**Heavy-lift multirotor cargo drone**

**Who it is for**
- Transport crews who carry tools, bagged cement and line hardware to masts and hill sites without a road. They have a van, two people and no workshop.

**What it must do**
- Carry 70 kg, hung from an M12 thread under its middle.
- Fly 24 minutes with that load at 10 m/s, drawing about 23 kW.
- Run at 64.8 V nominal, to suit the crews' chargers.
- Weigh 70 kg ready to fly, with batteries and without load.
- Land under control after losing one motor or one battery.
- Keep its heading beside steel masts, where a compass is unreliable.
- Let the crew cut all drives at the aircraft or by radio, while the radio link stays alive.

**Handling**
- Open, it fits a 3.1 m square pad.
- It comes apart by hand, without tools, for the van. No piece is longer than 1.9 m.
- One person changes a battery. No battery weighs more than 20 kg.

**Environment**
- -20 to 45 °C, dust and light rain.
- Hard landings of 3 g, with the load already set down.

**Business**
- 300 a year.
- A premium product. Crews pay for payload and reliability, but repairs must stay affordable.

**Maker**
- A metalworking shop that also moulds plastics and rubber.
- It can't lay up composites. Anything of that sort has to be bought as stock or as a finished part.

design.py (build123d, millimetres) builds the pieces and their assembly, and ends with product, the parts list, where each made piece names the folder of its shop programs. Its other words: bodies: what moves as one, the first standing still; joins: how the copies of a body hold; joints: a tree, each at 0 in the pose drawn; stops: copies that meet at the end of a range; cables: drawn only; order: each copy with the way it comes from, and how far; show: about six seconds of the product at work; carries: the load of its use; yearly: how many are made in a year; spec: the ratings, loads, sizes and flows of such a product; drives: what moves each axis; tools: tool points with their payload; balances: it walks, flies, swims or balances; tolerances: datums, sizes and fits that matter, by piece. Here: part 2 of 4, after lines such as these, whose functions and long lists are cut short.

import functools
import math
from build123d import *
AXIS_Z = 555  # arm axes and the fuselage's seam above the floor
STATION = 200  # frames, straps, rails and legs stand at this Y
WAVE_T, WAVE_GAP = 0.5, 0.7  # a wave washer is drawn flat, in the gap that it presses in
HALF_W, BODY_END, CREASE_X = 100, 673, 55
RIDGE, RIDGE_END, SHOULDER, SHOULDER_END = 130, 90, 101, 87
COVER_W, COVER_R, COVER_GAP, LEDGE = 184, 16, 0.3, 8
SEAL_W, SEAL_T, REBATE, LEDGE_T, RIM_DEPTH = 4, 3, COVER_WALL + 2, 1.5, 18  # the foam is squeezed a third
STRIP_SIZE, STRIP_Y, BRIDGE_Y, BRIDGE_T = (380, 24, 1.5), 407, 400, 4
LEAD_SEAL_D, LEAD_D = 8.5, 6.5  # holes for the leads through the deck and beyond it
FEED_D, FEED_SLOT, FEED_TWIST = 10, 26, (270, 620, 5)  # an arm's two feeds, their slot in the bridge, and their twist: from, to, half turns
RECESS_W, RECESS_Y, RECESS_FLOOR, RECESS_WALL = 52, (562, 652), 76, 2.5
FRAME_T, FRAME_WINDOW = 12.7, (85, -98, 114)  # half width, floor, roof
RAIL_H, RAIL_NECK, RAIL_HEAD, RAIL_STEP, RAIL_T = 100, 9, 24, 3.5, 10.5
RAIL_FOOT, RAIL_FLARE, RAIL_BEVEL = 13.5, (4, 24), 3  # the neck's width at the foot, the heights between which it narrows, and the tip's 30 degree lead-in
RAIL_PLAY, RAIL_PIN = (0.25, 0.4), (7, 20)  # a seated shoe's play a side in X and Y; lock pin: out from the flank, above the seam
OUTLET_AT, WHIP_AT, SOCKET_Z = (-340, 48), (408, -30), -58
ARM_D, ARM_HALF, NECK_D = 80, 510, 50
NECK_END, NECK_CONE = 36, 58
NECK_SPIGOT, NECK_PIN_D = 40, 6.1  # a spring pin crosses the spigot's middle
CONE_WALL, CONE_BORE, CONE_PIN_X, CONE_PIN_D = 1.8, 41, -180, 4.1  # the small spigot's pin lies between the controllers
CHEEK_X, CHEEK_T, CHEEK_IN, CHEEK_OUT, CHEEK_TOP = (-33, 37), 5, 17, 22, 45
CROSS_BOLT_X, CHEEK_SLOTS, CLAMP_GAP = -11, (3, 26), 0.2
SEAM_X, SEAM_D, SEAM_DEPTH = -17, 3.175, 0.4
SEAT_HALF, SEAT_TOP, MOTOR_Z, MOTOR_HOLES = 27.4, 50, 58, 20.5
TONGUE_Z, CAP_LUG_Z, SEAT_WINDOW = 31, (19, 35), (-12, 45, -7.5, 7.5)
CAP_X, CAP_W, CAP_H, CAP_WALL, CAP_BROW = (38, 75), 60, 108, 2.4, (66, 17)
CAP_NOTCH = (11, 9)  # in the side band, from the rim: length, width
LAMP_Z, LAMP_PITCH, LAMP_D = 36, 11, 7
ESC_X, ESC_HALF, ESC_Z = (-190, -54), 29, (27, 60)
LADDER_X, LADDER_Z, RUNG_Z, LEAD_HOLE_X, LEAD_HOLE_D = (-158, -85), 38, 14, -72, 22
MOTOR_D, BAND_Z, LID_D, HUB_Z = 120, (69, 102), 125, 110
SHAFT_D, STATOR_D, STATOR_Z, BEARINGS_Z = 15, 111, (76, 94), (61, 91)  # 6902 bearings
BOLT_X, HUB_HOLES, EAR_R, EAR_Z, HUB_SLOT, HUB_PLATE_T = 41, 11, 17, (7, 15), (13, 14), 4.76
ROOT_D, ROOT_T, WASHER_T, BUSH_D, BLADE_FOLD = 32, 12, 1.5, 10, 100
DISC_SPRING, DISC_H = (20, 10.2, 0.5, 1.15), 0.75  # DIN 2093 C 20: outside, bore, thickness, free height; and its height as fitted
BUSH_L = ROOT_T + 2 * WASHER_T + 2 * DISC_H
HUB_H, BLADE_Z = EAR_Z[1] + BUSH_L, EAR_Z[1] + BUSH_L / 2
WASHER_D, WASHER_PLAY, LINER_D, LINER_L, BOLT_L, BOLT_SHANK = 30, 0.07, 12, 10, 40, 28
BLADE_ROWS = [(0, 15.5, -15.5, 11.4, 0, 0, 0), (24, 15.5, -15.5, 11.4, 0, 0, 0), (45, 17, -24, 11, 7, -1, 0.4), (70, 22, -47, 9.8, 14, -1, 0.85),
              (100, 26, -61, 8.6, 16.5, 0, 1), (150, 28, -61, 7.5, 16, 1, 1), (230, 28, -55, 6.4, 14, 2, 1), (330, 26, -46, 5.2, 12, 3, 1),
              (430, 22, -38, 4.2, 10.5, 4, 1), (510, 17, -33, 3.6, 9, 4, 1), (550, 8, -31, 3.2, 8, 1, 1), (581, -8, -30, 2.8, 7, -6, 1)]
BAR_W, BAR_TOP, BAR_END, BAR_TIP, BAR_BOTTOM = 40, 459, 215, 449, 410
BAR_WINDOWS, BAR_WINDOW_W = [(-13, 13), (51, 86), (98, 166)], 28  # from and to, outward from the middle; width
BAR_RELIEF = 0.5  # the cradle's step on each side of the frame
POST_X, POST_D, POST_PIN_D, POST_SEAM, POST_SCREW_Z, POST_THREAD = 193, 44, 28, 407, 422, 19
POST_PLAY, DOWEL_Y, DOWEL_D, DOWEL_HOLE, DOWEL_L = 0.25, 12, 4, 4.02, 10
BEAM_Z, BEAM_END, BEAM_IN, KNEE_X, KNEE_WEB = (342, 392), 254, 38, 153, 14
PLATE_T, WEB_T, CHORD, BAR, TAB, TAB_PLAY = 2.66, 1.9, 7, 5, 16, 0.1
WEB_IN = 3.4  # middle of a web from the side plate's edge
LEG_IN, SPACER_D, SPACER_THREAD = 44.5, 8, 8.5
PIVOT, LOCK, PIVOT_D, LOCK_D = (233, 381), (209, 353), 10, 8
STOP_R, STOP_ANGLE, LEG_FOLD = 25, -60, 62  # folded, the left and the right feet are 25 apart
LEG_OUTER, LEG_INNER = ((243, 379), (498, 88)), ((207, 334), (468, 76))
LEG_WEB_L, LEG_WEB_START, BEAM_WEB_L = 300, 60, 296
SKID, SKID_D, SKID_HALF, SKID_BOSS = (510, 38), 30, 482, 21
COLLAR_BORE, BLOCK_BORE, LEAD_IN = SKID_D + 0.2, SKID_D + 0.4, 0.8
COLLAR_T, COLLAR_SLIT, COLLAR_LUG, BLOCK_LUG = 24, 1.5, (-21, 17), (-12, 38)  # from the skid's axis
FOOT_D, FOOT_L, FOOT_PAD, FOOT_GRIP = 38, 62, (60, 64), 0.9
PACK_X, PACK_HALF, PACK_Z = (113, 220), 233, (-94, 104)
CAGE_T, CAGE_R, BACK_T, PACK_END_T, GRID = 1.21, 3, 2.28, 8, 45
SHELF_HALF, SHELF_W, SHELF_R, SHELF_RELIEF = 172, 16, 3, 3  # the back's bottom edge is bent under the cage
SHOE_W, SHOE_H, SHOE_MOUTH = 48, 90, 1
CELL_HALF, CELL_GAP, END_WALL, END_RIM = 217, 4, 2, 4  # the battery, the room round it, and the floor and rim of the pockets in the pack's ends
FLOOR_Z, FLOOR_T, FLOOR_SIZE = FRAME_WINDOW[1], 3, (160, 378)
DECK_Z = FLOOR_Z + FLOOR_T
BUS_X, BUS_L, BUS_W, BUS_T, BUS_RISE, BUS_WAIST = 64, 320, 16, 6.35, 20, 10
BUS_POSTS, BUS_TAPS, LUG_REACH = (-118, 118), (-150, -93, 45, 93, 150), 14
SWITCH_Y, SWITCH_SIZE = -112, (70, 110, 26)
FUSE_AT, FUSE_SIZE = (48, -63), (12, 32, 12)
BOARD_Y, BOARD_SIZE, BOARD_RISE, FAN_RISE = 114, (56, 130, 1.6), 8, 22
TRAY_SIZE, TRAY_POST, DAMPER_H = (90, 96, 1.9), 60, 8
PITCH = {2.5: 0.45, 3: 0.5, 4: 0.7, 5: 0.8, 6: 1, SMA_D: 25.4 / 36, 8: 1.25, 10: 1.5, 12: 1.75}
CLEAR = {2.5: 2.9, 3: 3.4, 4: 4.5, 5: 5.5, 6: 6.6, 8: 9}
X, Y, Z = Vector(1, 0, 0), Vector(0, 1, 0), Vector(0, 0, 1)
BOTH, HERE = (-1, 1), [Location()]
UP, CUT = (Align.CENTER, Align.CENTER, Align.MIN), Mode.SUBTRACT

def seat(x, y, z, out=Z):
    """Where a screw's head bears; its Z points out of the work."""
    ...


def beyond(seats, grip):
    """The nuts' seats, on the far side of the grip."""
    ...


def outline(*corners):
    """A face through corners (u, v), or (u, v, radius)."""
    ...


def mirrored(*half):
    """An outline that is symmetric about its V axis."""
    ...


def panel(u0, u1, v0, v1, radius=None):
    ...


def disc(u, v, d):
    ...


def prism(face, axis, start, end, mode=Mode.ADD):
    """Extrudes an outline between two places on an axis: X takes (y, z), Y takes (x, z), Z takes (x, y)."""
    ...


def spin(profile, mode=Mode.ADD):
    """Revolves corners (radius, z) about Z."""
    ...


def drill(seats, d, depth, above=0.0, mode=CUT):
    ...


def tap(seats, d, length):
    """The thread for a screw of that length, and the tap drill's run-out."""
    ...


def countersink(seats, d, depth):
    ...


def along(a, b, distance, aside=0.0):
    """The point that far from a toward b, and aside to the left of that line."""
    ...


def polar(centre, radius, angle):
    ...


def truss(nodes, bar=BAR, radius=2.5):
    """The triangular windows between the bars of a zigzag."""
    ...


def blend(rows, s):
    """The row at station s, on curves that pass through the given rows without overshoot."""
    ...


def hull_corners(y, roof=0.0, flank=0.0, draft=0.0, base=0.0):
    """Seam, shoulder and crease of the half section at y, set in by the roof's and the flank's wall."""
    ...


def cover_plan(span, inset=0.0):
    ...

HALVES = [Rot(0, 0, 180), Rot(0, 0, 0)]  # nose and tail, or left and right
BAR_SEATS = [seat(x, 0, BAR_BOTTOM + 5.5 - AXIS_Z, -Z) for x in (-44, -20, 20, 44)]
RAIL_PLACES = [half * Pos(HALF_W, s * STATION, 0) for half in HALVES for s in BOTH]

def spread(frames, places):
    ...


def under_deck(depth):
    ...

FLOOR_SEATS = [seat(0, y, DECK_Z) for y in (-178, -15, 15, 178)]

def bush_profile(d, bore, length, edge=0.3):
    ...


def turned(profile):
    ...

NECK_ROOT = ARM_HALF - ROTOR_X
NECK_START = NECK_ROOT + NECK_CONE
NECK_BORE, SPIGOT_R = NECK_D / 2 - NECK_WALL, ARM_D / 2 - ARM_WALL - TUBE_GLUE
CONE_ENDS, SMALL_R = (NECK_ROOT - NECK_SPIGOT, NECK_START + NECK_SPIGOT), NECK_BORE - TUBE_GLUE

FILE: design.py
CONE_WIDE = [(SPIGOT_R - 0.8, CONE_ENDS[0]), (SPIGOT_R, CONE_ENDS[0] + 0.8), (SPIGOT_R, NECK_ROOT), (ARM_D / 2, NECK_ROOT)]
CONE_SMALL = [(ARM_D / 2, NECK_ROOT + 9, 45), (NECK_D / 2, NECK_START - 9, 45), (NECK_D / 2, NECK_START), (SMALL_R, NECK_START), (SMALL_R, CONE_ENDS[1] - 0.8), (SMALL_R - 0.8, CONE_ENDS[1])]
CONE_HOLLOW = [(CONE_BORE / 2, CONE_ENDS[1]), (CONE_BORE / 2, NECK_START - 4), (SPIGOT_R - CONE_WALL, NECK_ROOT + 15), (SPIGOT_R - CONE_WALL, CONE_ENDS[0])]
NECK_PIN_SEAT, CONE_PIN_SEAT = [seat(NECK_ROOT - NECK_SPIGOT / 2, ARM_D / 2, 0, Y)], [seat(CONE_PIN_X, 0, NECK_D / 2)]


def make_neck_cone():
    """The pins through its spigots set the rotor axes upright while the glue cures, and hold the pod if a bond fails. Each spigot is turned and bored in one chucking."""
    with BuildPart() as cone:
        revolve(outline(*[(x, r, *round_) for r, x, *round_ in CONE_WIDE + CONE_SMALL + CONE_HOLLOW]), Axis.X)
        drill(NECK_PIN_SEAT, NECK_PIN_D, ARM_D)
        drill(CONE_PIN_SEAT, CONE_PIN_D, NECK_D)
    return cone.part


def make_neck():
    with BuildPart() as neck:
        prism(disc(0, 0, NECK_D) - disc(0, 0, 2 * NECK_BORE), "X", NECK_START, NECK_END)
        drill(CONE_PIN_SEAT, CONE_PIN_D, NECK_D)
        drill([seat(CROSS_BOLT_X, NECK_D, 0, Y)], 5.2, 2 * NECK_D)
        drill([seat(LEAD_HOLE_X, 0, NECK_D)], LEAD_HOLE_D, 2 * NECK_D)  # leads to the controllers
    return neck.part


# ================================================================ pod
CHEEK_R = NECK_D / 2 + CHEEK_T
CHEEK_SEATS = [seat(x, CHEEK_OUT, s * 37, Y) for x in (-8, 18) for s in BOTH]
NOSE_SEATS = [seat(-26, CHEEK_OUT, s * 33, Y) for s in BOTH]
CROSS_SEAT = [seat(CROSS_BOLT_X, CHEEK_R, 0, Y)]
MOTOR_SEATS = [seat(s * MOTOR_HOLES, t * MOTOR_HOLES, CHEEK_TOP + 5.5, -Z) for s in BOTH for t in BOTH]
CAP_SEATS = [seat(45, CAP_W / 2 - 0.1, s * 24, Y) for s in BOTH]
LADDER_T = 2.28
LADDER_SEATS = [seat(x, ESC_HALF + LADDER_T, s * LADDER_Z, Y) for x in LADDER_X for s in BOTH]
FLIPS = [Rot(0, 0, 0), Rot(180, 0, 0)]  # upper and lower motor, or the pod's two sides


def cheek_section():
    with BuildSketch() as section:
        Circle(CHEEK_R)
        add(panel(CHEEK_IN, CHEEK_R, -CHEEK_TOP, CHEEK_TOP), mode=Mode.INTERSECT)
        add(panel(CHEEK_IN, CHEEK_OUT, -CHEEK_TOP, CHEEK_TOP, 1))
        Circle(NECK_D / 2, mode=CUT)
        fillet([v for v in section.vertices() if abs(v.X - CHEEK_OUT) < 0.01 and abs(v.Y) < CHEEK_R], 3)
        fillet([v for v in section.vertices() if abs(v.X - CHEEK_IN) < 0.01 and abs(v.Y) < CHEEK_R], 1)
    return section.face()


def cheek_seam():
    """The way of the groove's centre over the cheek, as (y, z)."""
    lift = SEAM_D / 2 - SEAM_DEPTH
    with BuildSketch() as section:
        Circle(CHEEK_R + lift)
        add(panel(0, CHEEK_OUT + lift, -CHEEK_TOP - 2, CHEEK_TOP + 2))
        fillet([v for v in section.vertices() if v.X > CHEEK_OUT and abs(v.Y) < CHEEK_R], 3 - lift)
        add(panel(-NECK_D, CHEEK_IN, -NECK_D, NECK_D), mode=CUT)
    return Wire([e for e in section.edges() if e.center().X > CHEEK_OUT])


def make_cheek():
    """One half of the split clamp on the arm's neck."""
    seam = Plane.YZ.offset(SEAM_X) * cheek_seam()
    with BuildPart() as cheek:
        prism(cheek_section(), "X", *CHEEK_X)
        sweep(Plane(seam @ 0, z_dir=seam % 0) * disc(0, 0, SEAM_D), seam, mode=CUT)
        for x in CHEEK_SLOTS:
            prism(panel(x - 5.5, x + 5.5, -23, 23, 5.4), "Y", 0, NECK_D, CUT)
        drill(CHEEK_SEATS + NOSE_SEATS, CLEAR[5], CHEEK_T + 1)
        drill(CROSS_SEAT, 5.2, CHEEK_R)
    return cheek.part


def make_motor_seat():
    """Stands between the cheeks; four posts carry the motor, and a lug the cap."""
    tongue, lug = CHEEK_IN - CLAMP_GAP, (CAP_X[0], 50)
    with BuildPart() as mount:
        prism(panel(-SEAT_HALF, CHEEK_X[1], -SEAT_HALF, SEAT_HALF, 6), "Z", CHEEK_TOP, SEAT_TOP)
        for s in MOTOR_SEATS:
            prism(disc(s.position.X, s.position.Y, 13), "Z", SEAT_TOP, MOTOR_Z)
        prism(outline((-15, -tongue, 2), (lug[0], -tongue), (lug[0], tongue), (-15, tongue, 2)), "Z", TONGUE_Z, CHEEK_TOP)
        prism(panel(*lug, -SEAT_HALF, SEAT_HALF, 1), "Z", *CAP_LUG_Z)
        prism(panel(*SEAT_WINDOW, 5), "Z", CAP_LUG_Z[0], SEAT_TOP, CUT)
        drill(MOTOR_SEATS, CLEAR[5], 9)
        drill(MOTOR_SEATS, 9, 0, CHEEK_TOP)
        drill([s for s in spread(FLIPS, CHEEK_SEATS) if s.position.Z > 0], 5, 18)
        tap([s for s in spread(FLIPS, CAP_SEATS) if s.position.Z > 0], 4, 10)
    return mount.part


BROW_ANGLE = math.degrees(math.atan2(CAP_X[1] - CAP_BROW[0], CAP_H / 2 - CAP_BROW[1]))
LAMP_PLACE = Pos(CAP_X[1] - (LAMP_Z - CAP_BROW[1]) * math.tan(math.radians(BROW_ANGLE)), 0, LAMP_Z) * Rot(0, -BROW_ANGLE, 0) * seat(0, 0, 0, X)


def cap_body(inset=0.0, past=0.0):
    """The cap's outside, or the room in it: a tapered eight-sided box under a three-faced front."""
    def ring(x):
        y, z = (size / 2 - inset - (x - CAP_X[0]) * 0.012 for size in (CAP_W, CAP_H))
        edge = 9 - 0.6 * inset
        return Plane.YZ.offset(x) * mirrored((y - edge, -z, 3), (y, edge - z, 3), (y, z - edge, 3), (y - edge, z, 3))

    front, brow = CAP_X[1] - inset, CAP_BROW[1] - inset * 0.12
    back = front - (CAP_H - brow) * math.tan(math.radians(BROW_ANGLE))
    with BuildPart() as body:
        loft([ring(CAP_X[0] - past), ring(CAP_X[1] + 1)], ruled=True)
        prism(outline((0, -CAP_H), (back, -CAP_H), (front, -brow, 12), (front, brow, 12), (back, CAP_H), (0, CAP_H)), "Y", -CAP_W, CAP_W, Mode.INTERSECT)
        fillet([e for e in body.edges() if e.bounding_box().min.X > CAP_X[0] + 1 and abs(e.center().Y) + abs(e.center().Z) / 2 > 20], 2.5 - 0.6 * inset)
    return body.part


def cap_notch():
    (l, w), x = CAP_NOTCH, CAP_X[0]
    with BuildPart() as notch:
        prism(outline((x - 1, -w / 2 - 0.2), (x + l, -w / 2, w / 2 - 0.3), (x + l, w / 2, w / 2 - 0.3), (x - 1, w / 2 + 0.2)), "Y", -CAP_W, CAP_W)
    return notch.part


def make_pod_cap(holes=True, notched=True):
    with BuildPart() as cap:
        add(cap_body())
        for s in BOTH:  # the band along each side
            loft([Plane.YZ.offset(x) * outline((s * 28, -z - 4), (s * y, -z), (s * y, z), (s * 28, z + 4))
                  for x, y, z in ((CAP_X[0], 31.6, 10), (CAP_X[1] - 4, 31, 9.4))], ruled=True)
        add(cap_body(CAP_WALL, 1), mode=CUT)
        if notched:
            add(cap_notch(), mode=CUT)
        if holes:
            drill(spread([flip * LAMP_PLACE for flip in FLIPS], [seat(k * LAMP_PITCH, 0, 0) for k in (-1, 0, 1)]), LAMP_D + 0.3, 4, 1)
            drill(spread(FLIPS, CAP_SEATS), CLEAR[4], 4, 1)
    return cap.part


def make_ladder():
    """Ties the upper and the lower controller together across the neck."""
    with BuildPart() as ladder:
        with BuildSketch(Plane.XZ.offset(-ESC_HALF - LADDER_T)):
            for x in LADDER_X:
                add(panel(x - 4.5, x + 4.5, -LADDER_Z - 5, LADDER_Z + 5, 4))
            for s in BOTH:
                add(panel(*LADDER_X, s * RUNG_Z - 2.5, s * RUNG_Z + 2.5))
            fillet([v for v in vertices() if abs(v.Y) < RUNG_Z + 3], 2)
        extrude(amount=LADDER_T)
        drill(LADDER_SEATS, CLEAR[3], LADDER_T)
    return ladder.part


# ================================================================ propeller; Z = 0 is the motor's lid
HUB_SEATS = [seat(s * HUB_HOLES, t * HUB_HOLES, HUB_H + HUB_PLATE_T) for s in BOTH for t in BOTH]
BOLT_SEATS = [seat(s * BOLT_X, 0, EAR_Z[0], -Z) for s in (1, -1)]


def make_hub():
    """The flanks of its tower end the blades' fold."""
    fold = math.radians(BLADE_FOLD - 90)
    shank = BLADE_ROWS[0][1] + 0.05
    corner = BOLT_X - shank / math.cos(fold) - EAR_R * math.tan(fold)
    with BuildPart() as hub:
        prism(panel(-21, 21, -18, 18, 8), "Z", 0, EAR_Z[0])
        prism(mirrored((20, -EAR_R - 2, 10), (BOLT_X + EAR_R, 1.5 - EAR_R, 16), (BOLT_X + EAR_R, EAR_R - 1.5, 16), (20, EAR_R + 2, 10)), "Z", *EAR_Z)
        prism(mirrored((corner, -EAR_R, 5), (corner + 10 * math.tan(fold), 10 - EAR_R), (corner + 10 * math.tan(fold), EAR_R - 10), (corner, EAR_R, 5)), "Z", EAR_Z[1], HUB_H)
        prism(panel(-HUB_SLOT[0] / 2, HUB_SLOT[0] / 2, HUB_H - HUB_SLOT[1], HUB_H), "Y", -EAR_R, EAR_R, CUT)
        drill([seat(0, 0, HUB_H)], SHAFT_D + 0.1, HUB_H)
        countersink([seat(0, 0, 0, -Z)], SHAFT_D + 0.1 + 2 * LEAD_IN, LEAD_IN)
        drill(HUB_SEATS, CLEAR[5], HUB_H + HUB_PLATE_T)
        drill(BOLT_SEATS, 6.1, EAR_Z[1])
    return hub.part


def make_hub_plate():
    neck = 11.5
    with BuildPart() as plate:
        with BuildSketch(Plane.XY.offset(HUB_H)):
            add([disc(s * BOLT_X, 0, 2 * EAR_R - 3) for s in BOTH])
            Rectangle(2 * BOLT_X, 2 * neck)
            add(panel(-22, 22, -EAR_R - 2, EAR_R + 2, 5))
            fillet([v for v in vertices() if abs(abs(v.Y) - neck) < 0.01], 2)
        extrude(amount=HUB_PLATE_T)
        drill([seat(0, 0, HUB_H + HUB_PLATE_T)], 12.5, HUB_PLATE_T)
        drill(HUB_SEATS, CLEAR[5], HUB_PLATE_T)
        countersink(HUB_SEATS, 11.2, 2.85)
        drill(BOLT_SEATS, 6.1, HUB_H + HUB_PLATE_T)
    return plate.part


def make_blade_bush():
    return turned(bush_profile(BUSH_D, 6.1, BUSH_L))


WASHER_BORE, WASHER_CUP, WASHER_H = BUSH_D + 0.3, DISC_SPRING[0] + 0.4, WASHER_T + DISC_H - WASHER_PLAY


def make_blade_washer():
    """Its face lies on the blade and a disc spring in its cup. The rims of a pair meet ear and plate once the root tips 0.27 degrees, before its bore touches;
    they take the root's 28 N m at 1.7 g with 14 MPa"""
    return turned([(WASHER_BORE / 2, 0), (WASHER_D / 2, 0), (WASHER_D / 2, WASHER_H), (WASHER_CUP / 2, WASHER_H), (WASHER_CUP / 2, WASHER_T), (WASHER_BORE / 2, WASHER_T)])


# ================================================================ gear; Y = 0 is the middle of a leg
BEAM_OUT, LEG_OUT = BEAM_IN / 2 + PLATE_T, LEG_IN / 2 + PLATE_T
POST_TOP_SEAT, POST_FOOT_SEAT = [seat(POST_X, 0, BAR_TOP - 4.6)], [seat(POST_X, 0, BEAM_Z[1] - KNEE_WEB, -Z)]
THUMB_SEAT = [seat(0, -POST_D / 2, POST_SCREW_Z, -Y)]
DOWEL_PLACES = [seat(0, s * DOWEL_Y, z, out) for z, out in ((BAR_TIP, Z), (BEAM_Z[1], -Z)) for s in BOTH]  # two on top of a post, two under it
FOLDED_LOCK = polar(PIVOT, math.dist(PIVOT, LOCK), math.degrees(math.atan2(LOCK[1] - PIVOT[1], LOCK[0] - PIVOT[0])) + LEG_FOLD)
KNEE_HOLES = [(x, BEAM_Z[1] - 7) for x in (KNEE_X + 7, KNEE_X + 20)]
BEAM_SPACERS = [(x, BEAM_Z[0] + 9) for x in (-75, 75)] + [(x, BEAM_Z[1] - 9) for x in (-100, 0, 100)]  # closer on the chord that is pressed
BEAM_WEBS = [((-BEAM_WEB_L / 2, z), (BEAM_WEB_L / 2, z)) for z in (BEAM_Z[0] + WEB_IN, BEAM_Z[1] - WEB_IN)]
LEG_WEBS = [tuple(along(*edge, LEG_WEB_START + run, s * WEB_IN) for run in (0, LEG_WEB_L)) for edge, s in ((LEG_OUTER, -1), (LEG_INNER, 1))]
INNER_NODES, OUTER_NODES = (62, 140, 212, 276, 332), (30, 108, 182, 250, 310, 362)  # along the chords
LEG_SPACERS = [polar(PIVOT, STOP_R, STOP_ANGLE), *(along(*LEG_INNER, INNER_NODES[k], 9) for k in (0, 3)), *(along(*LEG_OUTER, OUTER_NODES[k], -9) for k in (1, 2))]
BLOCK_HOLES = [(SKID[0] + u, SKID[1] + v) for u, v in (COLLAR_LUG, BLOCK_LUG)]
PINCH_SEAT = [seat(9, COLLAR_T / 2, 25.5, X)]


def across(points, y):
    """Seats on the face at y for screws that run along Y."""
    return [seat(x, y, z, Y * math.copysign(1, y)) for x, z in points]


def dowel_holes(seats):
    """Two dowels place and clock each half of a post"""
    drill(seats, DOWEL_HOLE, DOWEL_L / 2 + 1)


def make_cross_bar():
    """Cradles the belly under a frame; the packs hang just over its arms.
    It bears only on lands as wide as the frame, at its screws and on a rung under each shoulder, so that the thin shell beside the frame takes no landing load"""
    def cradle(gap):
        return mirrored(*[(x, AXIS_Z - z, *r) for x, z, *r in hull_corners(STATION, -0.03 - gap, -0.5 - gap)])

    with BuildPart() as bar:
        prism(mirrored((CREASE_X, BAR_BOTTOM, 20), (HALF_W, BAR_TIP - 13, 40), (POST_X - POST_D / 2 - 4, BAR_TIP, 20), (BAR_END, BAR_TIP), (BAR_END, BAR_TOP, 2)), "Y", -BAR_W / 2, BAR_W / 2)
        prism(cradle(0), "Y", -BAR_W, BAR_W, CUT)
        for s in BOTH:
            prism(cradle(BAR_RELIEF), "Y", *sorted((s * FRAME_T / 2, s * BAR_W)), CUT)
        for x0, x1 in BAR_WINDOWS + [(-b, -a) for a, b in BAR_WINDOWS[1:]]:
            prism(panel(x0, x1, -BAR_WINDOW_W / 2, BAR_WINDOW_W / 2, 10), "Z", BAR_BOTTOM, BAR_TOP, CUT)
        seats = [Pos(0, 0, AXIS_Z) * s for s in BAR_SEATS]
        drill(seats, CLEAR[5], 14)
        drill(seats, 9.5, 0, 8)
        drill(spread(HALVES, POST_TOP_SEAT), CLEAR[8], 8)
        drill(spread(HALVES, POST_TOP_SEAT), 15, 0, 6)
        dowel_holes(spread([half * Pos(POST_X, 0, 0) for half in HALVES], beyond(DOWEL_PLACES[:2], 0)))
    return bar.part


SOCKET_FLOOR, POST_PIN_R = BAR_TIP - 14, POST_PIN_D / 2 - POST_PLAY
POST_SOCKET = [(POST_PIN_D / 2 + 1, POST_SEAM), (POST_D / 2 - 0.5, POST_SEAM), (POST_D / 2, POST_SEAM + 0.5), (POST_D / 2, SOCKET_FLOOR - 3), (POST_D / 2 - 2, SOCKET_FLOOR + 1),
               (POST_D / 2 - 2, BAR_TIP - 0.5), (POST_D / 2 - 2.5, BAR_TIP), (0, BAR_TIP), (0, SOCKET_FLOOR), (POST_PIN_D / 2, SOCKET_FLOOR), (POST_PIN_D / 2, POST_SEAM + 1)]
POST_PIN = [(0, BEAM_Z[1]), (POST_D / 2 - 1, BEAM_Z[1]), (POST_D / 2 - 0.5, BEAM_Z[1] + 0.5), (POST_D / 2 - 0.5, POST_SEAM - 2), (POST_D / 2 - 2, POST_SEAM), (POST_PIN_R, POST_SEAM),
            (POST_PIN_R, SOCKET_FLOOR - 4), (POST_PIN_R - 1.5, SOCKET_FLOOR - 2), (0, SOCKET_FLOOR - 2)]


def make_post_socket():
    """Upper half of the gear's quick release."""
    with BuildPart() as socket:
        spin(POST_SOCKET)
        drill([seat(0, 0, BAR_TIP)], 8, 15)
        drill(THUMB_SEAT, 7, POST_D / 2, 1)
        dowel_holes(DOWEL_PLACES[:2])
    return socket.part


def make_post_pin():
    """Its play takes up the four posts' errors of pitch; the thumb screw draws it against the socket's wall."""
    with BuildPart() as pin:
        spin(POST_PIN)
        tap([seat(0, 0, BEAM_Z[1], -Z)], 8, POST_THREAD - 2 * PITCH[8])
        drill(THUMB_SEAT, 6, POST_D)
        dowel_holes(DOWEL_PLACES[2:])
    return pin.part


def fold_slot(width):
    """The stop spacer's way in the knee; its ends are the stops of the leg"""
    with BuildSketch() as slot:
        SlotArc(Edge.make_three_point_arc(*[polar(PIVOT, STOP_R, STOP_ANGLE - LEG_FOLD * k) for k in (0, 0.5, 1)]), width)
    return slot.face()


def make_knee():
    low, top = BEAM_Z
    with BuildPart() as knee:
        prism(outline((KNEE_X, top, 1), (BEAM_END - 6, top, 3), (BEAM_END, top - 6, 3), (BEAM_END, low, 6), (POST_X + 8, low, 3), (POST_X + 8, top - KNEE_WEB), (KNEE_X, top - KNEE_WEB)),
              "Y", -BEAM_IN / 2, BEAM_IN / 2)
        prism(panel(POST_X, BEAM_END, -13, 13), "Z", low, top - KNEE_WEB, CUT)  # forked under the post
        prism(fold_slot(SPACER_D + 0.2), "Y", -BEAM_IN, BEAM_IN, CUT)
        drill(across([PIVOT], BEAM_IN), PIVOT_D + 0.1, 2 * BEAM_IN)
        drill(across([LOCK], BEAM_IN), LOCK_D + 0.1, 2 * BEAM_IN)
        drill(across([(213, 377)], BEAM_IN), 16, 2 * BEAM_IN)
        drill(POST_FOOT_SEAT, CLEAR[8], KNEE_WEB)
        dowel_holes(spread([Pos(POST_X, 0, 0)], beyond(DOWEL_PLACES[2:], 0)))
        for s in BOTH:
            tap(across(KNEE_HOLES, s * BEAM_OUT), 4, 10)
    return knee.part


def tab_runs(length):
    return [(start, start + TAB) for start in (18, (length - TAB) / 2 + 12, length - 18 - TAB)]


def tab_slots(a, b):
    half = WEB_T / 2 + TAB_PLAY
    return [outline(along(a, b, s0 - TAB_PLAY, half), along(a, b, s1 + TAB_PLAY, half), along(a, b, s1 + TAB_PLAY, -half), along(a, b, s0 - TAB_PLAY, -half))
            for s0, s1 in tab_runs(math.dist(a, b))]


def web(length, width, bays):
    """A lattice strip whose tabs stand in the side plates."""
    edge = width / 2 - 2.5
    with BuildPart() as strip:
        with BuildSketch():
            add(panel(0, length, -width / 2, width / 2))
            add([panel(s0, s1, -width / 2 - PLATE_T, width / 2 + PLATE_T) for s0, s1 in tab_runs(length)])
            add(truss([(4 + (length - 8) * k / bays, edge * (-1) ** k) for k in range(bays + 1)]), mode=CUT)
        extrude(amount=WEB_T / 2, both=True)
    return strip.part


def make_leg_web():
    return web(LEG_WEB_L, LEG_IN - 0.1, 11)


def make_beam_web():
    return web(BEAM_WEB_L, BEAM_IN - 0.1, 12)


def make_beam_plate():
    low, top = BEAM_Z
    with BuildPart() as plate:
        with BuildSketch(Plane.XZ):
            add(mirrored((BEAM_END, low, 6), (BEAM_END, top - 6, 3), (BEAM_END - 6, top, 3)))
            add(truss([(x, top - CHORD + BAR / 2 if x % 50 == 0 else low + CHORD - BAR / 2) for x in range(-150, 151, 25)]), mode=CUT)
            add([disc(*p, 12) for p in BEAM_SPACERS])
            for s in BOTH:
                add(outline((s * 137, low + CHORD, 2.5), (s * 195, low + CHORD, 4), (s * 195, top - 17, 4), (s * 153, top - 17, 4)), mode=CUT)
                add([disc(s * x, z, d) for (x, z), d in ((PIVOT, PIVOT_D + 0.3), (LOCK, LOCK_D + 0.3))], mode=CUT)
                add([disc(s * x, z, CLEAR[4]) for x, z in KNEE_HOLES], mode=CUT)
            add([fold_slot(SPACER_D + 0.6), fold_slot(SPACER_D + 0.6).mirror(Plane.YZ)], mode=CUT)
            add([disc(*p, CLEAR[4]) for p in BEAM_SPACERS] + [slot for ends in BEAM_WEBS for slot in tab_slots(*ends)], mode=CUT)
        extrude(amount=PLATE_T / 2, both=True)
    return plate.part

def make_leg_plate():
    """The lock pin holds the leg spread in one hole and folded in the other."""
    x, z = SKID
    inset = CHORD - BAR / 2
    outer, inner = [along(*LEG_OUTER, s, -inset) for s in OUTER_NODES], [along(*LEG_INNER, s, inset) for s in INNER_NODES]
    with BuildPart() as plate:
        with BuildSketch(Plane.XZ):
            add(outline((*LEG_INNER[0], 10), (LOCK[0] - 11, LOCK[1] + 2, 10), (PIVOT[0] - 4, PIVOT[1] + 15, 10), *[(*p, 20) for p in LEG_OUTER[1:]], (x + SKID_BOSS, z + 14, 12),
                        (x + SKID_BOSS, z - SKID_BOSS, 20), (x - SKID_BOSS, z - SKID_BOSS, 20), (x - SKID_BOSS - 5, z + 12, 30), (*LEG_INNER[1], 40)))
            add(truss([p for pair in zip(outer, inner) for p in pair][1:] + outer[-1:]), mode=CUT)
            add(truss([along(*LEG_INNER, 14, inset), along(*LEG_OUTER, 52, -inset - 8), inner[0]]) + truss([along(*LEG_OUTER, 46, -inset), outer[1], inner[0]]), mode=CUT)
            add([disc(*p, 12) for p in LEG_SPACERS] + [disc(*FOLDED_LOCK, 2 * LOCK_D)])
            add([disc(*p, CLEAR[4]) for p in LEG_SPACERS + BLOCK_HOLES] + [slot for ends in LEG_WEBS for slot in tab_slots(*ends)], mode=CUT)
            add([disc(*PIVOT, 6.1), disc(*LOCK, LOCK_D + 0.1), disc(*FOLDED_LOCK, LOCK_D + 0.3), disc(*SKID, BLOCK_BORE + 0.4)], mode=CUT)
        extrude(amount=PLATE_T / 2, both=True)
    return plate.part


def spacer(length):
    with BuildPart() as post:
        spin(bush_profile(SPACER_D, 0, length))
        tap([seat(0, 0, length), seat(0, 0, 0, -Z)], 4, SPACER_THREAD - 2 * PITCH[4])
    return post.part


def make_leg_spacer():
    return spacer(LEG_IN)


def make_beam_spacer():
    return spacer(BEAM_IN)


def make_pivot_bush():
    return turned(bush_profile(PIVOT_D, 6.1, LEG_IN, 0.5))


def make_skid_block():
    """Fills the leg's foot round the skid; it stands about the skid's axis."""
    with BuildPart() as block:
        prism(outline((19, -19, 18), (19, 13, 12), (BLOCK_LUG[0] + 1, BLOCK_LUG[1] + 9, 5), (COLLAR_LUG[0] - 8, COLLAR_LUG[1] + 3, 6), (-19, -19, 18)), "Y", -LEG_IN / 2, LEG_IN / 2)
        drill(across([(0, 0)], LEG_IN), BLOCK_BORE, 2 * LEG_IN)
        drill(across([(-7, 26)], LEG_IN), 13, 2 * LEG_IN)
        for s in BOTH:
            countersink(across([(0, 0)], s * LEG_IN / 2), BLOCK_BORE + 2 * LEAD_IN, LEAD_IN)
            tap(across([COLLAR_LUG, BLOCK_LUG], s * LEG_OUT), 4, 12)
    return block.part


def make_skid_collar():
    """A slit clamp on each side of a leg."""
    r, (u, v) = SKID_D / 2 + 4.5, COLLAR_LUG
    with BuildPart() as collar:
        with BuildSketch(Plane.XZ.offset(-COLLAR_T)):
            add(outline((r, -r, r - 0.5), (r, 10, 10), (9, 18, 3), (9, 31, 2), (-9, 31, 2), (-9, v + 5.5, 3), (u - 9, v + 5.5, 5), (-r, 4, 10), (-r, -r, r - 0.5)))
            Circle(COLLAR_BORE / 2, mode=CUT)
            add(panel(-COLLAR_SLIT / 2, COLLAR_SLIT / 2, 0, 32), mode=CUT)
        extrude(amount=COLLAR_T)
        countersink([seat(0, 0, 0, -Y), seat(0, COLLAR_T, 0, Y)], COLLAR_BORE + 2 * LEAD_IN, LEAD_IN)
        drill(across([COLLAR_LUG], COLLAR_T), CLEAR[4], COLLAR_T)
        drill(PINCH_SEAT, CLEAR[4], 9)
        tap(PINCH_SEAT, 4, 16)
    return collar.part


def make_foot(bore=True):
    """A rubber boot on the skid's end, about the skid's axis; the skid ends at Y = 0."""
    w, l = FOOT_PAD
    middle = -22
    with BuildPart() as foot:
        revolve(outline((0, 5), (FOOT_D / 2, 5, 3), (FOOT_D / 2, 5 - FOOT_L, 1), (0, 5 - FOOT_L)), Axis.Y)
        loft([Pos(0, middle, z) * panel(-a / 2, a / 2, -b / 2, b / 2, 5) for z, a, b in ((-SKID[1], w, l), (4 - SKID[1], w, l), (13 - SKID[1], 22, 42), (-12, 22, 42))], ruled=True)
        if bore:
            prism(disc(0, 0, SKID_D - FOOT_GRIP), "Y", -FOOT_L, 0, CUT)
    return foot.part


# ================================================================ battery pack
PACK_IN = PACK_X[0] + BACK_T
END_Y = PACK_HALF - PACK_END_T / 2
CAGE_SEATS = [seat(x, s * END_Y, z, out) for s in BOTH for z, out in zip(PACK_Z, (-Z, Z)) for x in (PACK_X[0] + 20, PACK_X[1] - 20)]
BACK_SEATS, FACE_SEATS = ([seat(x, s * END_Y, z, out) for s in BOTH for z in (PACK_Z[0] + 20, PACK_Z[1] - 20)] for x, out in zip(PACK_X, (-X, X)))
PLUG_SEATS = [seat(PACK_X[0], s * 33.5, SOCKET_Z + 25, -X) for s in BOTH]
PORT_HOLE = [seat(PACK_X[0] + 35, -PACK_HALF, sum(PACK_Z) / 2, -Y)]  # charging leads at one end, a vent at the other
SHOE_SEATS = [seat(PACK_IN - HALF_W, s * (SHOE_W / 2 - 4.5), z, X) for s in BOTH for z in (-38, -3, 32)]  # from the flank
SHOE_SCREWS, SHOE_SINK = spread(RAIL_PLACES[2:], SHOE_SEATS), 6.8
CAGE_FLOOR_X = PACK_IN + SHELF_R + 0.5


def cage_windows():
    """Slots in the outer face as (y, z), and the lattice of the top as (x, y)."""
    middle = sum(PACK_Z) / 2
    slots = [panel(y - 1.5, y + 1.5, z - 18, z + 18) for column in range(10) for row in range(4) for k in (-1.5, -0.5, 0.5, 1.5)
             for y, z in [((column - 4.5) * (GRID - 1) + k * 9, middle + (row - 1.5) * GRID)]]
    lattice = truss([(sum(PACK_X) / 2 + 40 * (-1) ** k, k * 27) for k in range(-8, 9)], 4, 3)
    return slots, lattice


def make_pack_cage():
    """Its closed floor is the battery's tray"""
    low, top = PACK_Z
    slots, lattice = cage_windows()
    with BuildPart() as cage:
        prism(outline((CAGE_FLOOR_X, low), (PACK_X[1], low, CAGE_R + CAGE_T), (PACK_X[1], top, CAGE_R + CAGE_T), (PACK_IN, top), (PACK_IN, top - CAGE_T),
                      (PACK_X[1] - CAGE_T, top - CAGE_T, CAGE_R), (PACK_X[1] - CAGE_T, low + CAGE_T, CAGE_R), (CAGE_FLOOR_X, low + CAGE_T)), "Y", -PACK_HALF, PACK_HALF)
        prism(Sketch(slots), "X", PACK_X[1] - 2, PACK_X[1], CUT)
        prism(Sketch(lattice), "Z", top - CAGE_T, top, CUT)
        drill(CAGE_SEATS + FACE_SEATS, CLEAR[3], CAGE_T)
    return cage.part


def back_face():
    """The back as (y, z), down to its bend: a truss from shoe to shoe, with a window for the plug"""
    low, top = PACK_Z[0] + 14, PACK_Z[1] - 10
    windows = [panel(-28.5, 28.5, SOCKET_Z - 7, SOCKET_Z + 39, 2), panel(-34, 34, SOCKET_Z + 52, top - 4, 8)]
    for s in BOTH:
        windows += truss([(s * 41, top), (s * 41, low), (s * 174, top), (s * 174, low)], 10, 5)
        windows.append(panel(*sorted((s * 183, s * 219)), SHOE_H - RAIL_H / 2 + 8, top - 4, 8))
        windows.append(panel(*sorted((s * SHELF_HALF, s * (SHELF_HALF + SHELF_RELIEF))), PACK_Z[0] - 1, PACK_Z[0] + 2 * SHELF_R))
    return (panel(-PACK_HALF, PACK_HALF, *PACK_Z, 2) - windows - panel(-SHELF_HALF, SHELF_HALF, PACK_Z[0] - 1, PACK_Z[0] + SHELF_R)).face()


def make_pack_back():
    """Its shelf carries the inner edge of the cage's floor, and the bend leads a pack past the socket. The shoes' screws lie flush, 4 mm from the battery"""
    x, z, outer = PACK_X[0], PACK_Z[0], SHELF_R + BACK_T
    with BuildPart() as back:
        prism(back_face(), "X", x, PACK_IN)
        prism(outline((x, z + SHELF_R + 1), (x, z - BACK_T, outer), (x + SHELF_W, z - BACK_T), (x + SHELF_W, z), (PACK_IN, z, SHELF_R), (PACK_IN, z + SHELF_R + 1)), "Y", -SHELF_HALF, SHELF_HALF)
        drill(BACK_SEATS + PLUG_SEATS + SHOE_SCREWS, CLEAR[3], BACK_T)
        countersink(SHOE_SCREWS, SHOE_SINK, (SHOE_SINK - CLEAR[3]) / 2)
    return back.part


def make_pack_end():
    """Drawn at the -Y end of the pack."""
    x0, x1, z0, z1 = PACK_IN, PACK_X[1] - CAGE_T, PACK_Z[0] + CAGE_T, PACK_Z[1] - CAGE_T
    (u0, u1), (v0, v1) = (x0 + 10.5, x1 - 10.5), (z0 + 11, z1 - 11)  # the corners stay thick for the screws
    with BuildPart() as end:
        prism(outline((x0, z0), (x1, z0, CAGE_R + 0.5), (x1, z1, CAGE_R + 0.5), (x0, z1)), "Y", -PACK_HALF, PACK_END_T - PACK_HALF)
        for pocket in (panel(u0, u1, v0, v1, 7), panel(x0 + END_RIM, x1 - END_RIM, v0 + 14, v1 - 14, 7), panel(u0 + 14, u1 - 15, z0 + END_RIM, z1 - END_RIM, 7)):
            prism(pocket, "Y", END_WALL - PACK_HALF, PACK_END_T - PACK_HALF, CUT)
        drill(PORT_HOLE, 9, PACK_END_T)
        tap([s for s in CAGE_SEATS + FACE_SEATS + BACK_SEATS if s.position.Y < 0], 3, 8)
    return end.part


def shoe_slot():
    """The room for the rail's head and for its neck; only the rail's foot comes near them in Y."""
    across_, lips = RAIL_PLAY[0], RAIL_FOOT / 2 + RAIL_PLAY[1]
    head = lips + (RAIL_HEAD - RAIL_NECK) / 2
    return panel(RAIL_STEP - across_, RAIL_T + across_, -head, head, 0.6), panel(-1, RAIL_STEP, -lips, lips)


def shoe_section():
    return (panel(0.5, PACK_X[0] - HALF_W, -SHOE_W / 2, SHOE_W / 2, 0.6) - shoe_slot()).face()


def make_shoe():
    """Slides down a rail onto its stop; its mouth is chamfered"""
    with BuildPart() as shoe:
        prism(shoe_section(), "Z", -RAIL_H / 2, SHOE_H - RAIL_H / 2)
        for room_ in shoe_slot():
            add(Solid.extrude_taper(Pos(0, 0, SHOE_MOUTH - RAIL_H / 2) * room_, (0, 0, -SHOE_MOUTH), -45), mode=CUT)
        drill(SHOE_SEATS, 3, 16)
        drill([seat(RAIL_PIN[0], SHOE_W, RAIL_PIN[1], Y)], 4.1, 2 * SHOE_W)
    return shoe.part


# ================================================================ electrics inside
BUS_Z = DECK_Z + BUS_RISE
BUS_PLACES = [Pos(s * BUS_X, 0, BUS_Z) for s in BOTH]  # minus, plus
INSULATOR_PLACES = [Pos(s * BUS_X, y, DECK_Z) for s in BOTH for y in BUS_POSTS]
SWITCH_HOLES = [(s * 28, SWITCH_Y + t * 46) for s in BOTH for t in BOTH]
BOARD_HOLES = [(s * 23, t * 60) for s in BOTH for t in BOTH]
FAN_HOLES = [(s * 16, t * 16) for s in BOTH for t in BOTH]
TRAY_HOLES = [(s * 38, t * 41) for s in BOTH for t in BOTH]
POST_HOLES = [(x, y + BOARD_Y) for x, y in BOARD_HOLES] + SWITCH_HOLES
TRAY_Z = DECK_Z + TRAY_POST + DAMPER_H
FUSE_PLACES = [Pos(s * FUSE_AT[0], FUSE_AT[1], DECK_Z) for s in BOTH]
FUSE_SEATS = [seat(0, s * 10, -FLOOR_T, -Z) for s in BOTH]


def make_floor():
    w, l = FLOOR_SIZE
    with BuildPart() as floor:
        prism(panel(-w / 2, w / 2, -l / 2, l / 2, 10), "Z", FLOOR_Z, DECK_Z)
        drill(FLOOR_SEATS, CLEAR[4], FLOOR_T)
        for y in (SWITCH_Y, BOARD_Y):  # air from below
            prism(panel(-42, 42, y - 36, y + 36, 10), "Z", FLOOR_Z, DECK_Z, CUT)
        drill(INSULATOR_PLACES, CLEAR[5], FLOOR_T)
        drill([seat(x, y, DECK_Z) for x, y in POST_HOLES + TRAY_HOLES] + spread(FUSE_PLACES, FUSE_SEATS), CLEAR[3], FLOOR_T)
    return floor.part


def make_busbar():
    """Its waist carries only what one half lacks: one arm's current at most."""
    wide, slim = BUS_W / 2, BUS_WAIST / 2
    half = [(wide, -BUS_L / 2, 4)]
    for y0, y1 in zip(BUS_TAPS[1:3], BUS_TAPS[2:4]):
        half += [(wide, y0 + 9, 3), (slim, y0 + 13, 3), (slim, y1 - 13, 3), (wide, y1 - 9, 3)]
    with BuildPart() as bar:
        prism(mirrored(*half, (wide, BUS_L / 2, 4)), "Z", 0, BUS_T)
        drill([seat(0, y, BUS_T) for y in BUS_POSTS], CLEAR[5], BUS_T)
        drill([seat(0, y, BUS_T) for y in BUS_TAPS], 6, BUS_T)
    return bar.part


def make_tray():
    w, l, t = TRAY_SIZE
    with BuildPart() as tray:
        prism(panel(-w / 2, w / 2, -l / 2, l / 2, 6), "Z", 0, t)
        drill([seat(x, y, t) for x, y in TRAY_HOLES], CLEAR[3], t)
    return tray.part


def make_supply_board():
    w, l, t = BOARD_SIZE
    with BuildPart() as board:
        prism(panel(-w / 2, w / 2, -l / 2, l / 2), "Z", 0, t)
        drill([seat(x, y, t) for x, y in BOARD_HOLES + FAN_HOLES], 3.2, t)
    return board.part


# ================================================================ bought parts, to their catalogue sizes
HEADS = {"ISO4762": {3: (5.5, 3, 2.5), 4: (7, 4, 3), 5: (8.5, 5, 4), 6: (10, 6, 5), 8: (13, 8, 6)},
         "ISO7380": {3: (5.7, 1.65, 2), 4: (7.6, 2.2, 2.5), 5: (9.5, 2.75, 3), 6: (10.5, 3.3, 4), 8: (14, 4.4, 5)},
         "ISO10642": {2.5: (5.6, 1.55, 1.5), 3: (6.72, 1.86, 2), 5: (11.2, 3.1, 3)}}  # diameter, height, key
NUTS = {3: (5.5, 2.4, 4), 5: (8, 4.7, 6.2), 6: (10, 5.2, 7), 8: (13, 6.8, 8.5), 16: (19, 3, 3)}  # across flats, hexagon, with its insert


def hexagon(flats):
    return outline(*[polar((0, 0), flats / math.sqrt(3), 60 * k) for k in range(6)])


@functools.cache
def screw(standard, d, length):
    across_, high, key = HEADS[standard][d]
    r, tip = across_ / 2, [(0, -length), (0.4 * d, -length), (d / 2, 0.1 * d - length)]
    head = {"ISO4762": [(d / 2, 0), (r, 0), (r, 0.9 * high), (0.9 * r, high), (0, high)],
            "ISO7380": [(d / 2, 0), (r, 0), (r, 0.15 * high), (0.8 * r, 0.6 * high), (0.42 * r, high), (0, high)],
            "ISO10642": [(d / 2, -high), (r, 0), (0, 0)]}[standard]
    with BuildPart() as bolt:
        spin(tip + head)
        prism(hexagon(key), "Z", head[-1][1] - 0.55 * high, head[-1][1], CUT)
    return bolt.part


def hexagon_bolt(d, length):
    """Its plain shank reaches through both faces that shear it"""
    with BuildPart() as bolt:
        spin([(0, -length), (0.4 * d, -length), (d / 2, 0.1 * d - length), (d / 2, 0), (0, 0)])
        prism(hexagon(NUTS[d][0]), "Z", 0, 2 * d / 3)
    return bolt.part


def washer(d, bore, t=WAVE_T):
    return turned(bush_profile(d, bore, t, 0.1))


@functools.cache
def nut(d, locking=True):
    flats, high, top = NUTS[d]
    with BuildPart() as piece:
        prism(hexagon(flats), "Z", 0, high)
        if locking:
            spin([(0, high), (0.47 * flats, high), (0.4 * flats, top), (0, top)])
        prism(disc(0, 0, d), "Z", 0, top, CUT)
    return piece.part


def standoff(length, flats=5.5):
    """Male below, female above."""
    with BuildPart() as post:
        prism(hexagon(flats), "Z", 0, length)
        prism(disc(0, 0, 3), "Z", -7, 0)
        drill([seat(0, 0, length)], 3, 7)
    return post.part


def damper():
    with BuildPart() as mount:
        spin([(0, -5), (1.5, -5), (1.5, 0), (5, 0), (5, 1), (4, DAMPER_H / 2, 3), (5, DAMPER_H - 1), (5, DAMPER_H), (1.5, DAMPER_H), (1.5, 2), (0, 2)])
    return mount.part


def lock_pin(d, length, head, neck=9):
    """Its two balls are left out"""
    return turned([(0, -length), (d / 2 - 1, -length), (d / 2 - 0.02, 1.5 - length), (d / 2 - 0.02, 0), (head / 2, 0), (head / 2, 2), (d / 2 + 0.5, 4), (d / 2 + 0.5, neck),
                   (head / 2, neck + 2), (head / 2, neck + 4), (d / 3, neck + 4), (d / 3, neck + 6), (0, neck + 6)])


def spring_pin(d, length):
    """As it lies in its hole; its slit is left out"""
    return turned([(r, -z) for r, z in bush_profile(d, 0.6 * d, length, 0.6)])


def seal(span):
    """Soft foam tape on the ledge under a cover, at its free thickness"""
    inset = (LEDGE - SEAL_W) / 2
    with BuildPart() as tape:
        prism(cover_plan(span, inset) - cover_plan(span, inset + SEAL_W), "Z", RECESS_FLOOR - 10, RIDGE)
        add(under_deck(REBATE - SEAL_T), mode=Mode.INTERSECT)
        add(under_deck(REBATE), mode=CUT)
    return tape.part


LEAD_SEAL_L = 4.5


COMPASS_WIRES = [(s * 1.2, t * 1.2) for t in BOTH for s in BOTH]


def lead_seal(wires, bore):
    """At its free size; hole and leads squeeze its rib a sixth, and an aerial's jack presses it on the frame"""
    body, rib = LEAD_SEAL_D / 2 - 0.1, LEAD_SEAL_D / 2 + 0.4
    with BuildPart() as plug:
        spin([(0, 0), (body, 0), (body, 1.7), (rib, 2.4), (rib, 3.4), (body, 3.6), (body, LEAD_SEAL_L), (0, LEAD_SEAL_L)])
        drill([seat(x, y, LEAD_SEAL_L) for x, y in wires], bore, LEAD_SEAL_L)
    return plug.part


def feed_grommet():
    """It opens at a slit to take the feeds"""
    r, half = FEED_SLOT / 2, BRIDGE_T / 2
    with BuildPart() as ring:
        revolve(mirrored((half + 2, FEED_D + 0.5, 1), (half + 2, r + 2.5, 1), (half, r + 2.5), (half, r)).rotate(Axis.Z, 90), Axis.Y)
        prism(panel(-0.3, 0.3, 0, 2 * r), "Y", -2 * half - 1, 2 * half + 1, CUT)
    return ring.part


def grommet():
    """As it lies in the neck's round wall"""
    r, lip = NECK_D / 2, 1.2
    with BuildPart() as ring:
        for d, low, high in ((LEAD_HOLE_D + 4, r, r + lip), (LEAD_HOLE_D + 0.3, NECK_BORE, r), (LEAD_HOLE_D + 2, NECK_BORE - lip, NECK_BORE)):
            with BuildPart():
                prism(disc(LEAD_HOLE_X, 0, d) - disc(LEAD_HOLE_X, 0, LEAD_HOLE_D - 3), "Z", 0, NECK_D)
                prism(disc(0, 0, 2 * high) - disc(0, 0, 2 * low), "X", NECK_ROOT, 0, Mode.INTERSECT)
    return ring.part


def thumb_screw():
    return turned([(0, -30), (2.4, -30), (3, -29.4), (3, 0), (6, 0), (6, 10), (12, 10, 1), (12, 15, 1), (0, 15)])


def disc_spring():
    """Pressed 0.4 flatter than it is free. One on each side of a blade, in series, they give 190 to 260 N over 0.3 of scatter either way"""
    outer, inner, t = DISC_SPRING[0] / 2, DISC_SPRING[1] / 2, DISC_SPRING[2]
    return turned([(outer - 0.4, 0), (outer, 0), (outer, t), (inner + 0.4, DISC_H), (inner, DISC_H), (inner, DISC_H - t)])


def blade_section(s):
    """An oval shank that turns into a flat-bottomed aerofoil."""
    _, lead, trail, thick, pitch, rise, foil = blend(BLADE_ROWS, s)
    slope, sides = math.tan(math.radians(pitch)), []
    for side, share in ((1, 0.5 + 0.28 * foil), (-1, 0.5 - 0.28 * foil)):
        points = []
        for k in range(9):
            c, n = math.cos(k * math.pi / 8), math.sin(k * math.pi / 8)
            y = (lead + trail) / 2 + (lead - trail) / 2 * c
            points.append(Vector(s, y, rise + y * slope + side * share * thick * n * (1 + 0.45 * foil * c) / (1 + 0.09 * foil)))
        ways = [Z * side * share * thick * math.pi / 8 * (way + 0.45 * foil) for way in (1, -1)]
        sides.append(Edge.make_spline(points, ways, parameters=list(range(9)), scale=False))
    return Face(Wire(sides))


@functools.cache
def blade(hand):
    """49 x 18 inch; hand 1 turns anticlockwise."""
    if hand < 0:
        return blade(1).mirror(Plane.XZ)
    with BuildPart() as piece:
        loft([blade_section(BLADE_ROWS[-1][0] * k / 36) for k in range(37)])
        spin([(0, -ROOT_T / 2), (ROOT_D / 2, -ROOT_T / 2, 1.5), (ROOT_D / 2 + 0.2, 0.15), (ROOT_D / 2, ROOT_T / 2, 1.5), (0, ROOT_T / 2)])
        drill([seat(0, 0, ROOT_T / 2)], LINER_D, ROOT_T)
    return piece.part


def motor_base():
    r = BEARINGS_Z
    with BuildPart() as base:
        spin([(14, MOTOR_Z), (36, MOTOR_Z), (57.5, 66.5), (57.5, 68.5), (38, 67), (38, STATOR_Z[0]), (34, STATOR_Z[0]), (34, STATOR_Z[1]), (32.5, STATOR_Z[1]), (32.5, 70),
              (17, 70), (17, r[1] + 7), (14, r[1] + 7), (14, r[1]), (12, r[1]), (12, r[0] + 7), (14, r[0] + 7)])
        with Locations((0, 0, 66)), PolarLocations(51.5, 36):  # vents
            Box(7, 5.5, 8, mode=CUT)
        drill(MOTOR_SEATS, 5, 19)
    return base.part


@functools.cache
def motor_stator():
    with BuildPart() as stator:
        with BuildSketch(Plane.XY.offset(STATOR_Z[0])):
            Circle(40)
            with PolarLocations(STATOR_D / 2 - 9, 36):
                Rectangle(17.9, 4.4)
            Circle(34, mode=CUT)
        extrude(amount=STATOR_Z[1] - STATOR_Z[0])
    return stator.part


def motor_winding():
    with BuildPart() as winding:
        spin([(41, STATOR_Z[0] - 4.5), (53, STATOR_Z[0] - 4.5), (53, STATOR_Z[1] + 4.5), (41, STATOR_Z[1] + 4.5)])
        add(motor_stator(), mode=CUT)
    return winding.part


def motor_bearing():
    return turned([(7.5, 0), (9.5, 0), (9.5, 0.4), (12, 0.4), (12, 0), (14, 0), (14, 7), (12, 7), (12, 6.6), (9.5, 6.6), (9.5, 7), (7.5, 7)])


def motor_shaft():
    r, low, high = SHAFT_D / 2 - 0.02, BEARINGS_Z[0] - 0.05, BEARINGS_Z[1] + 7.05
    return turned([(0, low - 2.4), (9.2, low - 2.4), (9.2, low), (r, low), (r, high), (9.2, high), (9.2, 100), (SHAFT_D / 2, 100), (SHAFT_D / 2, HUB_Z + 7), (r - 1, HUB_Z + 8), (0, HUB_Z + 8)])


def motor_band():
    with BuildPart() as band:
        prism(disc(0, 0, MOTOR_D) - disc(0, 0, MOTOR_D - 3.2), "Z", *BAND_Z)
        drill([Rot(0, 0, 45 * k + 20) * seat(MOTOR_D / 2, 0, BAND_Z[1] - 4, X) for k in range(8)], 3.5, 1)
    return band.part


def motor_magnets():
    with BuildPart() as magnets:
        with BuildSketch(Plane.XY.offset(STATOR_Z[0] - 1)):
            Circle(MOTOR_D / 2 - 1.6)
            Circle(STATOR_D / 2 + 0.5, mode=CUT)
            with PolarLocations(STATOR_D / 2 + 1, 42):
                Rectangle(2.4, 1.2, mode=CUT)
        extrude(amount=STATOR_Z[1] - STATOR_Z[0] + 2)
    return magnets.part


def motor_lid():
    with BuildPart() as lid:
        spin([(SHAFT_D / 2, 100), (21, 100), (21, 106.5), (54, 106), (54, BAND_Z[1]), (MOTOR_D / 2, BAND_Z[1]), (LID_D / 2, 105.5), (LID_D / 2, 108), (26, HUB_Z), (SHAFT_D / 2, HUB_Z)])
        with Locations((0, 0, 104)), PolarLocations(MOTOR_D / 2 - 2, 18):
            Box(12, 14, 2.6, mode=CUT)
        drill([Pos(0, 0, HUB_Z) * s for s in HUB_SEATS], 5, 50)
    return lid.part


ESC_SEATS = [s for s in spread(FLIPS, LADDER_SEATS) if s.position.Z > 0]
ESC_NOSE_SEATS = [s for s in spread(FLIPS, NOSE_SEATS) if s.position.Z > 0]


def controller():
    (x0, x1), (z0, z1) = ESC_X, ESC_Z
    nose = CHEEK_IN - CLAMP_GAP
    with BuildPart() as esc:
        prism(outline((x0 + 5, z0), (x1, z0), (x1, z1 - 8), (x1 - 12, z1 - 3), (x1 - 21, z1 + 8, 2), (x1 - 62, z1 + 8, 2), (x1 - 72, z1), (x0, z1, 5), (x0, z0 + 8)), "Y", -ESC_HALF, ESC_HALF)
        prism(mirrored((ESC_HALF, z0), (ESC_HALF, z1 - 10), (ESC_HALF - 6, z1 + 8)), "X", x0, x1, Mode.INTERSECT)
        for k in range(-3, 4):  # fins
            prism(panel(6.4 * k - 1.7, 6.4 * k + 1.7, z1 - 10, z1 + 9), "X", x0, x1 - 70, CUT)
        for k in range(3):
            prism(panel(x0 + 20 + 18 * k, x0 + 23 + 18 * k, z1 - 6, z1 + 9), "Y", -ESC_HALF, ESC_HALF, CUT)
        prism(panel(x1, -19, -nose, nose), "Z", z0, z0 + 12)
        for x in LADDER_X:
            prism(panel(x - 16, x - 8, -8, 8), "Z", NECK_D / 2, z0)
        for s in BOTH:  # the seam of the case, and its own screws
            prism(panel(*sorted((s * (ESC_HALF - 0.5), s * ESC_HALF)), z0 + 6.2, z0 + 6.8), "X", x0, x1, CUT)
            heads = [seat(x, s * ESC_HALF, z0 + z, s * Y) for x, z in ((x0 + 8, 9), (x1 - 14, 4), (x1 - 6, 15))]
            drill(heads, 4, 0, 1.2, Mode.ADD)
            drill(heads, 1.6, 0, 1.2)
        drill(ESC_SEATS, 3, 10)
        drill(ESC_NOSE_SEATS, 5, 18)
    return esc.part


def lamp():
    with BuildPart() as strip:
        prism(panel(-18, 18, -6, 6, 2), "Z", -CAP_WALL - 3, -CAP_WALL)
        for k in (-1, 0, 1):
            with Locations((k * LAMP_PITCH, 0, -CAP_WALL)):
                Cylinder(LAMP_D / 2, CAP_WALL + 0.6, align=UP)
    return strip.part


PACK_POLES_X = PACK_IN + 40
CELL_X, CELL_Z = (PACK_IN + CELL_GAP, PACK_X[1] - CAGE_T - CELL_GAP), (PACK_Z[0] + CAGE_T + CELL_GAP, PACK_Z[1] - CAGE_T - CELL_GAP)
BLADE_X, PACK_POLE_Y = HALF_W + 6.5, 10
PACK_CONTACTS = [(-PACK_POLE_Y, 12, 14), (PACK_POLE_Y, 12, 14), (23, 4, 9)]  # plus, minus, and the short one for pilot and CAN: y, width, length


def battery():
    """Eighteen pouch cells with foam between them and their protection board, in a wrap."""
    with BuildPart() as cells:
        prism(panel(*CELL_X, *CELL_Z, 8), "Y", -CELL_HALF, CELL_HALF)
        for k in range(1, 18):
            y = CELL_HALF * (k / 9 - 1)
            prism(panel(y - 1, y + 1, CELL_Z[1] - 3, CELL_Z[1]), "X", *CELL_X, CUT)
        prism(panel(-42, 42, SOCKET_Z + 8, SOCKET_Z + 44, 4), "X", CELL_X[0], PACK_POLES_X, CUT)
    return cells.part
